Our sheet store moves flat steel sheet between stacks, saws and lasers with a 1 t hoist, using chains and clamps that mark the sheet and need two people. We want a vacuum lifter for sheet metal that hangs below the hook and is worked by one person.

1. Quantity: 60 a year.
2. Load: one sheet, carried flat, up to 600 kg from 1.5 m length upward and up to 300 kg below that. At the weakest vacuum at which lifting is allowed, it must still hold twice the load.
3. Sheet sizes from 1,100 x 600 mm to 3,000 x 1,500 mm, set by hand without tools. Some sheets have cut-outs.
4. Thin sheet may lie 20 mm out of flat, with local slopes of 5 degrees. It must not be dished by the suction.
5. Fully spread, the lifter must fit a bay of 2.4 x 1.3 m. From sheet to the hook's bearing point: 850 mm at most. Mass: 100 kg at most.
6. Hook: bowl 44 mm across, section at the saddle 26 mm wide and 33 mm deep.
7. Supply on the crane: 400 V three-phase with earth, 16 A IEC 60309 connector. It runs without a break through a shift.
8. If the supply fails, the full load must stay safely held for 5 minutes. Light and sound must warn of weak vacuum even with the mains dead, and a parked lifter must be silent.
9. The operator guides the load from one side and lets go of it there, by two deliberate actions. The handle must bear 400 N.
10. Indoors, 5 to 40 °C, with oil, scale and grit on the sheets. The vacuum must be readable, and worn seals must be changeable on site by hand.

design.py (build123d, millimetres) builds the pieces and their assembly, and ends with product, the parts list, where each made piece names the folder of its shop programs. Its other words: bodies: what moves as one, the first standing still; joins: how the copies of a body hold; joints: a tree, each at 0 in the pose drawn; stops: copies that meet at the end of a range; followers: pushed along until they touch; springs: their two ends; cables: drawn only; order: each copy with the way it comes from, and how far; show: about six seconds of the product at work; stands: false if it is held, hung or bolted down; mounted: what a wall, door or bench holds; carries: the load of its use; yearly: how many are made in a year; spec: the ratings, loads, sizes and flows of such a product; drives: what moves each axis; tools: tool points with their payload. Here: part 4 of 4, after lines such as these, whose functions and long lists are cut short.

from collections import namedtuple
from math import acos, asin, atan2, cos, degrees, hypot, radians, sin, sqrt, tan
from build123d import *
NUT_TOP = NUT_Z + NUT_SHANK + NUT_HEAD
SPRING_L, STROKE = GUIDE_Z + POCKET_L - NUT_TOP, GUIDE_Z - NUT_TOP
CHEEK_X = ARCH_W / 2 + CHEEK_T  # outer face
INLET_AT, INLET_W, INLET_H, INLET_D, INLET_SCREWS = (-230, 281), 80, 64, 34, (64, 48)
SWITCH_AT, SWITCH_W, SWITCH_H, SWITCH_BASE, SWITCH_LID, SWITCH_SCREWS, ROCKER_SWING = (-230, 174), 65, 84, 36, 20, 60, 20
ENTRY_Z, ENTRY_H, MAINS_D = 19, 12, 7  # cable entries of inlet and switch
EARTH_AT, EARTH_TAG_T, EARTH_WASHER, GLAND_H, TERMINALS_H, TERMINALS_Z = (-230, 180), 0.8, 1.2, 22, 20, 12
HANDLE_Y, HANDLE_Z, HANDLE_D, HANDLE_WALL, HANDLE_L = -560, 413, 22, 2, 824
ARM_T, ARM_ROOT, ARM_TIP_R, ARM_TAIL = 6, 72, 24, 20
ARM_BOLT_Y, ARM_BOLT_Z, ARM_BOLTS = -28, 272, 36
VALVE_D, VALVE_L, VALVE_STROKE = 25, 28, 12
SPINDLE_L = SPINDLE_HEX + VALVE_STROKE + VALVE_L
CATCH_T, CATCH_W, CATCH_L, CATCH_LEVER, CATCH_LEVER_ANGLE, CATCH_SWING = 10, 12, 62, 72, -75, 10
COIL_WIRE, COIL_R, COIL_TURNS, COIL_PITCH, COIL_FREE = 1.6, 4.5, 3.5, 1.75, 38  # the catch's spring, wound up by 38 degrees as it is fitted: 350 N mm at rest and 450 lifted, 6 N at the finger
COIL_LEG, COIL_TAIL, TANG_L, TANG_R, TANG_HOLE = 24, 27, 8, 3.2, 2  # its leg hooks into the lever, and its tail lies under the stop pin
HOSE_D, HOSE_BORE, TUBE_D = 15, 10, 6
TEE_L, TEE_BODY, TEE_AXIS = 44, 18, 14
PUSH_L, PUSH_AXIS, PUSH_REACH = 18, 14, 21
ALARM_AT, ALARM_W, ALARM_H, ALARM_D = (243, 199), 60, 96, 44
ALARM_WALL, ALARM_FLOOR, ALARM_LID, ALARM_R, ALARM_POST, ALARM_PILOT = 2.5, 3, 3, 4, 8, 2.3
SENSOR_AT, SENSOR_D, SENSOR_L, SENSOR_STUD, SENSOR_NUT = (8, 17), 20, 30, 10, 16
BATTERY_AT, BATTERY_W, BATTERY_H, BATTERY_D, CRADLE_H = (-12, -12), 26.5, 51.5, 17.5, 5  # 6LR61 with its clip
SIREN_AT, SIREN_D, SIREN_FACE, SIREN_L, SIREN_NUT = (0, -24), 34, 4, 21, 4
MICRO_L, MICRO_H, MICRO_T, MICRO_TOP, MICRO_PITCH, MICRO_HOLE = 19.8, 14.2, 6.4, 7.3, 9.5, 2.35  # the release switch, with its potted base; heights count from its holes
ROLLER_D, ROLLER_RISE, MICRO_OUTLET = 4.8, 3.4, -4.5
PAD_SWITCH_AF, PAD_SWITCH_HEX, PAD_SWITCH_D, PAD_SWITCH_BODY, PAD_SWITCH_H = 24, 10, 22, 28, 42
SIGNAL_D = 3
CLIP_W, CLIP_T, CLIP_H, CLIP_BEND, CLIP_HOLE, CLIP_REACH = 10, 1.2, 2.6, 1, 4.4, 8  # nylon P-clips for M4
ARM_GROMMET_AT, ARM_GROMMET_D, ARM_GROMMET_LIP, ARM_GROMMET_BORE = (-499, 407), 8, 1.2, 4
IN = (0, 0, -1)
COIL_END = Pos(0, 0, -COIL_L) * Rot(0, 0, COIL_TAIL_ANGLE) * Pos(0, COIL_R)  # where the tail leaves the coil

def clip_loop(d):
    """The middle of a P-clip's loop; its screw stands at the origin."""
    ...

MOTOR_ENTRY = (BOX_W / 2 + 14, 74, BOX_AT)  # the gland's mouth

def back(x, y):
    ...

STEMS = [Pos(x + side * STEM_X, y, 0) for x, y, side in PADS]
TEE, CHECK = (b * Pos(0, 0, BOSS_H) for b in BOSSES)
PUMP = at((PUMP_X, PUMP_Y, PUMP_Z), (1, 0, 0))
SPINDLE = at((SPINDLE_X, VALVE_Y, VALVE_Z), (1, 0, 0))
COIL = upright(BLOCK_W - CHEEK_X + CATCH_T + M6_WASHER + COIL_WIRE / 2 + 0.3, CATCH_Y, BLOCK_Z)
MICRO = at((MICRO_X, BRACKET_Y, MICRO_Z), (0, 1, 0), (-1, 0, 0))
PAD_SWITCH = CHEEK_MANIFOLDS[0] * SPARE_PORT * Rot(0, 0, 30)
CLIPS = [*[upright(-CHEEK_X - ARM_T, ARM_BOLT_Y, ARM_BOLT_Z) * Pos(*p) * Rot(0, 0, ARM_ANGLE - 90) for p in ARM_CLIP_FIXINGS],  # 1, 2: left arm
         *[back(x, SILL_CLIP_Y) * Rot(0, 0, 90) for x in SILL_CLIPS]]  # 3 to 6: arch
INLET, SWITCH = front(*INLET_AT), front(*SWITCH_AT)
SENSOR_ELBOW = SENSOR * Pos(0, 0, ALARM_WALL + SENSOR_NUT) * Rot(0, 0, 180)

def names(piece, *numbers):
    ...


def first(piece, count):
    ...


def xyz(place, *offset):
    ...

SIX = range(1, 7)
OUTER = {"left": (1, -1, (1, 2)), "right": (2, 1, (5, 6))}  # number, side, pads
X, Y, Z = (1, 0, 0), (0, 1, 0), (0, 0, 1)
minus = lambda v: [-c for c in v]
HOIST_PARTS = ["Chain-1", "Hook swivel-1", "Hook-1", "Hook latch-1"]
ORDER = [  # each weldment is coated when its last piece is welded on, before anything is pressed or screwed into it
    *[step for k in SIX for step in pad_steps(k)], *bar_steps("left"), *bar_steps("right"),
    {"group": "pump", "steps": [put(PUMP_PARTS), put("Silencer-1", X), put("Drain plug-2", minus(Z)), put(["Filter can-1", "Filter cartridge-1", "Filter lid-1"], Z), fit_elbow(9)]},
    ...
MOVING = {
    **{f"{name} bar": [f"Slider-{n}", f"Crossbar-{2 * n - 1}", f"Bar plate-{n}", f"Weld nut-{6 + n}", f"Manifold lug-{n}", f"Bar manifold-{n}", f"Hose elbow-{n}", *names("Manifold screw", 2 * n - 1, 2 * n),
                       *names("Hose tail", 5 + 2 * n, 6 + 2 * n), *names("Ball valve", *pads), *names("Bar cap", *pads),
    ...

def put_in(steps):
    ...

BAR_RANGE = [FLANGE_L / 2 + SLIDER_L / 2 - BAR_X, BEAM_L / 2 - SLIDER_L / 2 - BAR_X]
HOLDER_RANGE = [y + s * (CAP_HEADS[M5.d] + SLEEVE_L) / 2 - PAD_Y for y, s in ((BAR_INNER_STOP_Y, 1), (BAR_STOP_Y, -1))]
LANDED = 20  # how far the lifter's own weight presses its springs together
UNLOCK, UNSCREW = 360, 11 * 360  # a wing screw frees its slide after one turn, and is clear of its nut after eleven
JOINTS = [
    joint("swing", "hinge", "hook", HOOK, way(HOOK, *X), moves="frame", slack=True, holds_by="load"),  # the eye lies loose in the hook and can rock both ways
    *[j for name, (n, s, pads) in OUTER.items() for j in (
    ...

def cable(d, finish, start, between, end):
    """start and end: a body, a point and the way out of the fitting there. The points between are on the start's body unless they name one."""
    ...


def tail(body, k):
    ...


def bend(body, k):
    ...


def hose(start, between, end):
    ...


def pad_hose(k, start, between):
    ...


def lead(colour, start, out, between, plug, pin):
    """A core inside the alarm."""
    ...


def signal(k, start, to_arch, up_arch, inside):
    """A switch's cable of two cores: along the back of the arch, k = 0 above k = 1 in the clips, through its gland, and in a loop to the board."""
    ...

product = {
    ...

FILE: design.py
    "bodies": {"hook": HOIST_PARTS, "frame": [c for c in put_in(ORDER) if c not in HOIST_PARTS and not any(c in body for body in MOVING.values())], **MOVING},
    # Anaerobic compound seals every pipe thread and locks the ball nuts and the screws of stops, catch, release switch and manifolds; it is not listed as glue
    "joins": [  # welds are MAG fillets and flare seams, airtight on the beam's plugs and bosses; their beads are not drawn
        *[[c, "Beam-1", "weld"] for c in (*first("Beam plug", 2), *first("Port boss", 2), "Drain boss-1", "Beam flange-1", "Bar spacer-1")], ["Crossbar-2", "Bar spacer-1", "weld"],
        *[j for n, s, pads in OUTER.values() for j in ([f"Bar plate-{n}", f"Crossbar-{2 * n - 1}", "weld"], [f"Slider-{n}", f"Bar plate-{n}", "weld"],
                                                       [f"Weld nut-{6 + n}", f"Slider-{n}", "weld"], [f"Manifold lug-{n}", f"Slider-{n}", "weld"])],
        *[j for k in SIX for j in ([f"Stem guide-{k}", f"Pad sleeve-{k}", "weld"], [f"Weld nut-{k}", f"Pad sleeve-{k}", "weld"], [f"Guide bush-{k}", f"Stem guide-{k}", "press"],
                                   [f"Guide bush-{k + 6}", f"Stem guide-{k}", "press"], [f"Pad seal-{k}", f"Pad disc-{k}", "snap"], [f"Port screen-{k}", f"Pad disc-{k}", "press"],
                                   [f"Bar cap-{k}", f"Crossbar-{(k + 1) // 2}", "press"], *[[c, f"Crossbar-{(k + 1) // 2}", "crimp"] for c in names("Rivet nut", k, k + 6)])],
        ["Arch-1", "Arch base-1", "weld"], *[[c, to, "weld"] for c in first("Cheek", 2) for to in ("Arch-1", "Arch base-1")], ["Pump shelf-1", "Arch-1", "weld"], ["Rating plate-1", "Arch-1", "glue"],
        ["Left arm-1", "Handlebar-1", "weld"], ["Right arm-1", "Handlebar-1", "weld"], *[[c, "Handlebar-1", "press"] for c in first("Grip", 2)],
        ["Catch pin-1", "Valve block-1", "press"], *[[c, "Alarm box-1", "press"] for c in first("Lid insert", 4)],
        ["Gauge pointer-1", "Gauge-1", "press"], ["Gauge window-1", "Gauge-1", "press"], ["Red lamp-1", "Alarm board-1", "solder"], ["Green lamp-1", "Alarm board-1", "solder"]],
    "joints": JOINTS,
    "stops": [
        *[{"joint": f"{name} bar", "at": end, "between": [f"Slider-{n}", other]} for name, (n, s, pads) in OUTER.items() for end, other in zip(BAR_RANGE, ("Beam flange-1", f"Stop plate-{n}"))],
        *[{"joint": f"holder {k}", "at": end, "between": [f"Pad sleeve-{k}", other]} for k in SIX
          for end, other in zip(HOLDER_RANGE, names("Bar stop screw", k + 6, k))],
        *[{"joint": f"stem {k}", "at": end, "between": [other, f"Stem guide-{k}"]} for k in SIX for end, other in ((0, f"Stem washer-{k}"), (STROKE, f"Ball nut-{k}"))],
        {"joint": "valve", "at": 0, "between": ["Valve sleeve-1", "Valve socket-1"]}, {"joint": "valve", "at": VALVE_STROKE, "between": ["Valve sleeve-1", "Valve spindle-1"]},
        {"joint": "catch", "at": 0, "between": ["Valve catch-1", "Valve spindle-1"]}, {"joint": "catch", "at": CATCH_SWING, "between": ["Valve catch-1", "Catch pin-1"]}],
    "followers": [{"joint": "release switch", "between": ["Release switch lever-1", "Valve sleeve-1"], "toward": -1}],
    "springs": [{"copy": f"Pad spring-{k}", "from": [f"holder {k}", xyz(STEMS[k - 1], 0, 0, NUT_TOP + SPRING_L)], "to": [f"pad {k}", xyz(STEMS[k - 1], 0, 0, NUT_TOP)]} for k in SIX]
    + [{"copy": "Catch spring-1", "from": ["frame", xyz(COIL * COIL_END, COIL_TAIL, 0, 0)], "to": ["catch", xyz(COIL, COIL_LEG, -COIL_R, TANG_L)]}],
    "drives": [{"joint": "pump", "by": ["Motor stator-1", "Motor rotor-1"], "rated": 0.86, "peak": 2, "speed": 2780 * 6, "brake": False}],

    # The pads share a plate evenly when the outer crossbars stand 0.29 of its length from the middle: 900 to 1120 N each at 600 kg, where a pad holds 2700 N at -60 kPa.
    "tools": [{"on": f"Pad disc-{k}", "at": xyz(STEMS[k - 1]), "payload_kg": 100} for k in SIX],
    # Mains rail: 400 V 3~ + earth from the crane's supply, 16 A inlet -> switch with its thermal cut-out, 0.7 A (it is also the stop) -> 4 x 0.75 mm2 -> pump motor, 0.7 A, 3 A at start.
    #   Earth goes on to the motor's terminal box, and by 1.5 mm2 to its own screw on bare metal of the arch. The phase changer sets the pump's way of turning. With the mains off, the non-return valve keeps the vacuum.
    # Alarm rail: 9 V battery -> J1 -> fuse F1, 100 mA -> siren on J2, 40 mA, and 5 V for controller U1, the two LEDs, 15 mA each, the beam's vacuum switch on J3,
    #   and on J4 the contacts of pad switch (closed while the pads hold -60 kPa) and release switch (closed while the sleeve is at release), each by its own 2 x 0.14 mm2.
    #   It sleeps only while the sleeve is at release and the pads' contact is open, whatever the beam holds: a parked lifter is silent, at 45 uA.
    #   Anywhere else the lifter is in use. Green flashes only while the pads hold and the beam is at -75 kPa or better. Siren and red flash come at once when the pads lose -60 kPa,
    #   or 2 s after the sleeve leaves release if they never reach it, and stay on down to no vacuum at all.
    #   A running pump wins back -75 kPa 1 s after a pick; if the beam stays weaker for 5 s (mains or pump dead, tube torn out), it beeps and flashes red. It chirps under 7.5 V.
    #   A broken wire reads as in use or as no vacuum, and both contacts closed for 2 s as a short: each sounds the siren.
    #   With 4 h under load (0.15 mA) and a minute of siren a day it takes 2.6 mAh a day, so a battery lasts half a year.
    # Vacuum: pump <- filter <- non-return valve <- beam <- tee <- slide valve <- right cheek manifold <- left cheek manifold, sliders <- a ball valve for each pad <- a filter in each pad.
    #   Gauge and pad switch read the pads' side at the far end of its feed; the vacuum switch reads the beam through an orifice.
    #   Opened at -80 kPa, the beam's 7.5 litres bring the 1 litre of pads and hoses to -70 kPa at once.
    "cables": [
        hose(bend("frame", 9), [(0, -25, 450), (-49, -75, 397), (-70, -105, 322), (-54, -120, 255), (-12, -118, 203), (45, -98, 177)], bend("frame", 10)),
        hose(tail("frame", 13), [(-232, -80, 187), (-262, -130, 217), (-273, -205, 277), (-274, -310, 335)], bend("frame", 8)),
        hose(tail("frame", 14), [(-118, -480, 425), (-60, -475, 397), (32, -460, 360), (115, -435, 331), (188, -400, 321), (255, -345, 333), (291, -303, 344), (314, -240, 328), (306, -155, 302), (308, -96, 311)], bend("frame", 5)),
        hose(bend("frame", 7), [(238, 64, 375), (198, 66, 332), (130, 75, 263), (-20, 92, 240), (-180, 80, 268)], bend("frame", 4)),
        hose(tail("frame", 11), [(-400, 18, 382), (-455, 64, 426), (-533, 152, 502), (-579, 106, 539), (-586, 42, 497), ("left bar", (-548, 27, 420)), ("left bar", (-490, 8, 362))], bend("left bar", 1)),
        hose(tail("frame", 12), [(390, 20, 380), (433, 88, 413), (500, 171, 488), (522, 108, 547), (512, 32, 487), ("right bar", (505, 30, 410)), ("right bar", (470, 5, 335))], bend("right bar", 2)),
        pad_hose(1, tail("left bar", 7), [(-501, -164, 240), (-545, -259, 243), (-579, -275, 219), (-607, -250, 171), (-611, -177, 116)]),
        pad_hose(2, tail("left bar", 8), [(-499, 194, 249), (-546, 286, 226), (-581, 284, 176), (-594, 204, 127)]),
        pad_hose(3, bend("frame", 3), [(-241, -128, 321), (-169, -232, 291), (-113, -310, 245), (-94, -294, 179), (-98, -195, 121)]),
        pad_hose(4, bend("frame", 6), [(229, 105, 330), (173, 151, 265), (140, 293, 229), (107, 293, 167), (103, 191, 118)]),
        pad_hose(5, tail("right bar", 9), [(468, -161, 245), (449, -262, 235), (425, -287, 202), (402, -269, 155), (397, -155, 91)]),
        pad_hose(6, tail("right bar", 10), [(480, 180, 245), (452, 283, 220), (411, 287, 172), (386, 201, 126)]),
        cable(TUBE_D, "black plastic", ("frame", xyz(SENSOR_ELBOW, 6, 0, PUSH_AXIS), minus(X)), [(163, -28, 508), (92, -48, 484), (57, -62, 428), (52, -75, 330), (46, -78, 268), (14, -80, 215), (-40, -66, 184)],
              ("frame", xyz(TEE, TEE_L / 2 + 4, 0, TEE_AXIS), X)),
        cable(MAINS_D, "black rubber", ("frame", xyz(INLET, 0, -TERMINALS_H / 2, ENTRY_Z), minus(Z)), [], ("frame", xyz(SWITCH, 0, 23, ENTRY_Z), Z)),
        cable(MAINS_D, "#3a2a24 rubber", ("frame", xyz(SWITCH, 0, -23, ENTRY_Z), minus(Z)),
              [xyz(SWITCH, 0, -SWITCH_H / 2 - ENTRY_H - 2, ENTRY_Z), (-208, -24, 318), (-172, -5, 294), (-126, 48, 278), (-60, 88, 310), (5, 100, 375), xyz(PUMP, MOTOR_ENTRY[0] + 8, *MOTOR_ENTRY[1:])],
              ("frame", xyz(PUMP, 9, *MOTOR_ENTRY[1:]), Y)),
        cable(3, "#7fb522 plastic", ("frame", xyz(INLET, 0, 0, TERMINALS_Z), Y), [xyz(back(*INLET_AT), 0, y, z) for y, z in ((0, 0), (0, GLAND_H), (-3, GLAND_H + 11), (-17, GLAND_H + 19), (-36, GLAND_H + 9), (-58, 10))], ("frame", xyz(back(*EARTH_AT), 0, 12, 2.4), Z)),
        signal(0, (xyz(PAD_SWITCH, 0, 0, PAD_SWITCH_H), Z), [(-296, 41, 440), (-282, 37, 446), (-270, 28, 432), (-267, 14, 390), (-268, 10, 330), (-268, 10, 268), (-259, 10, 245)],
               [(256, 11, 246), (262, 13, 270), (256, 14, 340), (250, 26, 378), (252, 46, 400), (259, 42, 409)],
               [(18, -20, 7), (18, -28, 13), (21, -36, 25), (23, -31, 35), (24, -18, 38), (18, 1, 18), (18, 12, 18), (18, 18, 23)]),
        signal(1, (xyz(MICRO, -MICRO_L / 2, MICRO_OUTLET, MICRO_T / 2), X),
               [(-227, -483, 401), (-221, -491, 405), (-227, -504, 413), (-252, -503, 407), *[(x, *ARM_GROMMET_AT) for x in (-CHEEK_X + 6, -CHEEK_X, -CHEEK_X - ARM_T - 3)], (-306, -493, 406), (-308, -478, 403), (-300, -420, 381),
                *[xyz(clip * Pos(*clip_loop(SIGNAL_D)), 0, s * CLIP_W / 2, 0) for clip in CLIPS[:2] for s in (1, -1)],
                (-297, ARM_BOLT_Y - 14, ARM_BOLT_Z + 1), (-297, ARM_BOLT_Y + 14, ARM_BOLT_Z), (-295, 35, 264), (-290, 54, 258), (-277, 56, 253), (-268, 34, 244), (-260, 14, 239)],
               [(258, 11, 241), (269, 13, 270), (270, 14, 340), (277, 22, 388), (270, 50, 419), (262, 44, 432)],
               [(19, 3, 12), (20, -4, 16), (22, -29, 12), (24, -35, 23), (25, -24, 35), (24, 1, 17), (23, 8, 17), (22, 16, 22), (20, 20, 29)]),
        # The leads from box to lid lie in loops, so that the lid comes off far enough to change the battery.
        *[lead(colour, (BATTERY_AT[0] + 6 * s, BATTERY_AT[1] + BATTERY_H / 2, ALARM_FLOOR + BATTERY_D / 2), Y,
               [(x + 2 * s, y, z) for x, y, z in ((-11, 26, 7), (-9, 36, 6), (-14, 42, 9), (-21, 36, 11), (-22, 26, 15), (-16, 19, 19), (-9, 23, 22), (-11, 30, 26))], "battery", s)
          for colour, s in (("black", -1), ("red", 1))],
        *[lead(colour, (SENSOR_AT[0] + 5 * s, ALARM_H / 2 - ALARM_WALL - SENSOR_L + 1, SENSOR_AT[1]), minus(Y),
               [(x + 1.5 * s, y, z) for x, y, z in ((8 + 2 * s, 6, 15), (8, -10, 9), (8, -28, 8), (8, -35, 14), (8, -28, 20), (6, -12, 19), (2, 0, 22), (-5, 5, 27))], "vacuum", 2 * s)
          for colour, s in (("white", -1), ("brown", 0), ("green", 1))],
        *[lead(colour, (SIREN_AT[0] + 6 + 2 * s, SIREN_AT[1] + 6, ALARM_D + ALARM_LID - SIREN_L), IN, [(8 + 2 * s, -13, 21), (10 + s, 2, 24)], "siren", s) for colour, s in (("black", -1), ("red", 1))],
    ],
    "order": ORDER,
    "show": [
        {"move": {**{f"{name} bar lock": UNLOCK for name in OUTER}, **{f"holder lock {k}": UNLOCK for k in SIX}, "catch": CATCH_SWING}, "seconds": 0.4},
        {"move": {**{f"{name} bar": 300 for name in OUTER}, **{f"holder {k}": 200 for k in SIX}, "valve": VALVE_STROKE}, "seconds": 1.5},  # spread the pads over the sheet
        {"move": {**{f"{name} bar lock": 0 for name in OUTER}, **{f"holder lock {k}": 0 for k in SIX}, "pump switch": ROCKER_SWING}, "seconds": 0.4},
        {"move": {**{f"stem {k}": LANDED for k in SIX}, "pump": 720}, "seconds": 0.8, "steady": True},  # land on it
        {"move": {"valve": 0, "pump": 1080}, "seconds": 0.4, "steady": True},  # suction
        {"move": {"catch": 0, **{f"stem {k}": 0 for k in SIX}, "pump": 1800}, "seconds": 0.8, "steady": True},  # lift
        {"move": {"swing": 3, "pump": 2340}, "seconds": 0.6, "steady": True},
        {"move": {"swing": 0, "pump": 2880}, "seconds": 0.6, "steady": True},
        {"move": {"catch": CATCH_SWING, **{f"stem {k}": LANDED for k in SIX}}, "seconds": 0.5},  # set down
        {"move": {"valve": VALVE_STROKE}, "seconds": 0.3}],  # release
    "carries": [{"on": first("Pad disc", 6), "newtons": 5900}],
    "stands": False,
    "mounted": ["Chain-1"],
    "spec": {
        "grams": 92000,
        "volts": 400, "watts": 250,
        "loads": [{"on": "Handlebar-1", "newtons": 400, "way": [0, 0, -1], "at": [0, HANDLE_Y, HANDLE_Z]}, {"joint": "pump", "newton_metres": 0.86}],
        "flows": [
            {"of": "air", "bar": -0.8, "in": xyz(SPINDLE, 0, 0, SPINDLE_L + 5), "out": xyz(SPINDLE, 0, 0, -5), "open": {"valve": 0}, "shut": {"valve": VALVE_STROKE}, "bore": 3},
            {"of": "air", "bar": -0.8, "in": xyz(TEE), "out": xyz(CHECK), "bore": 7}]},
}
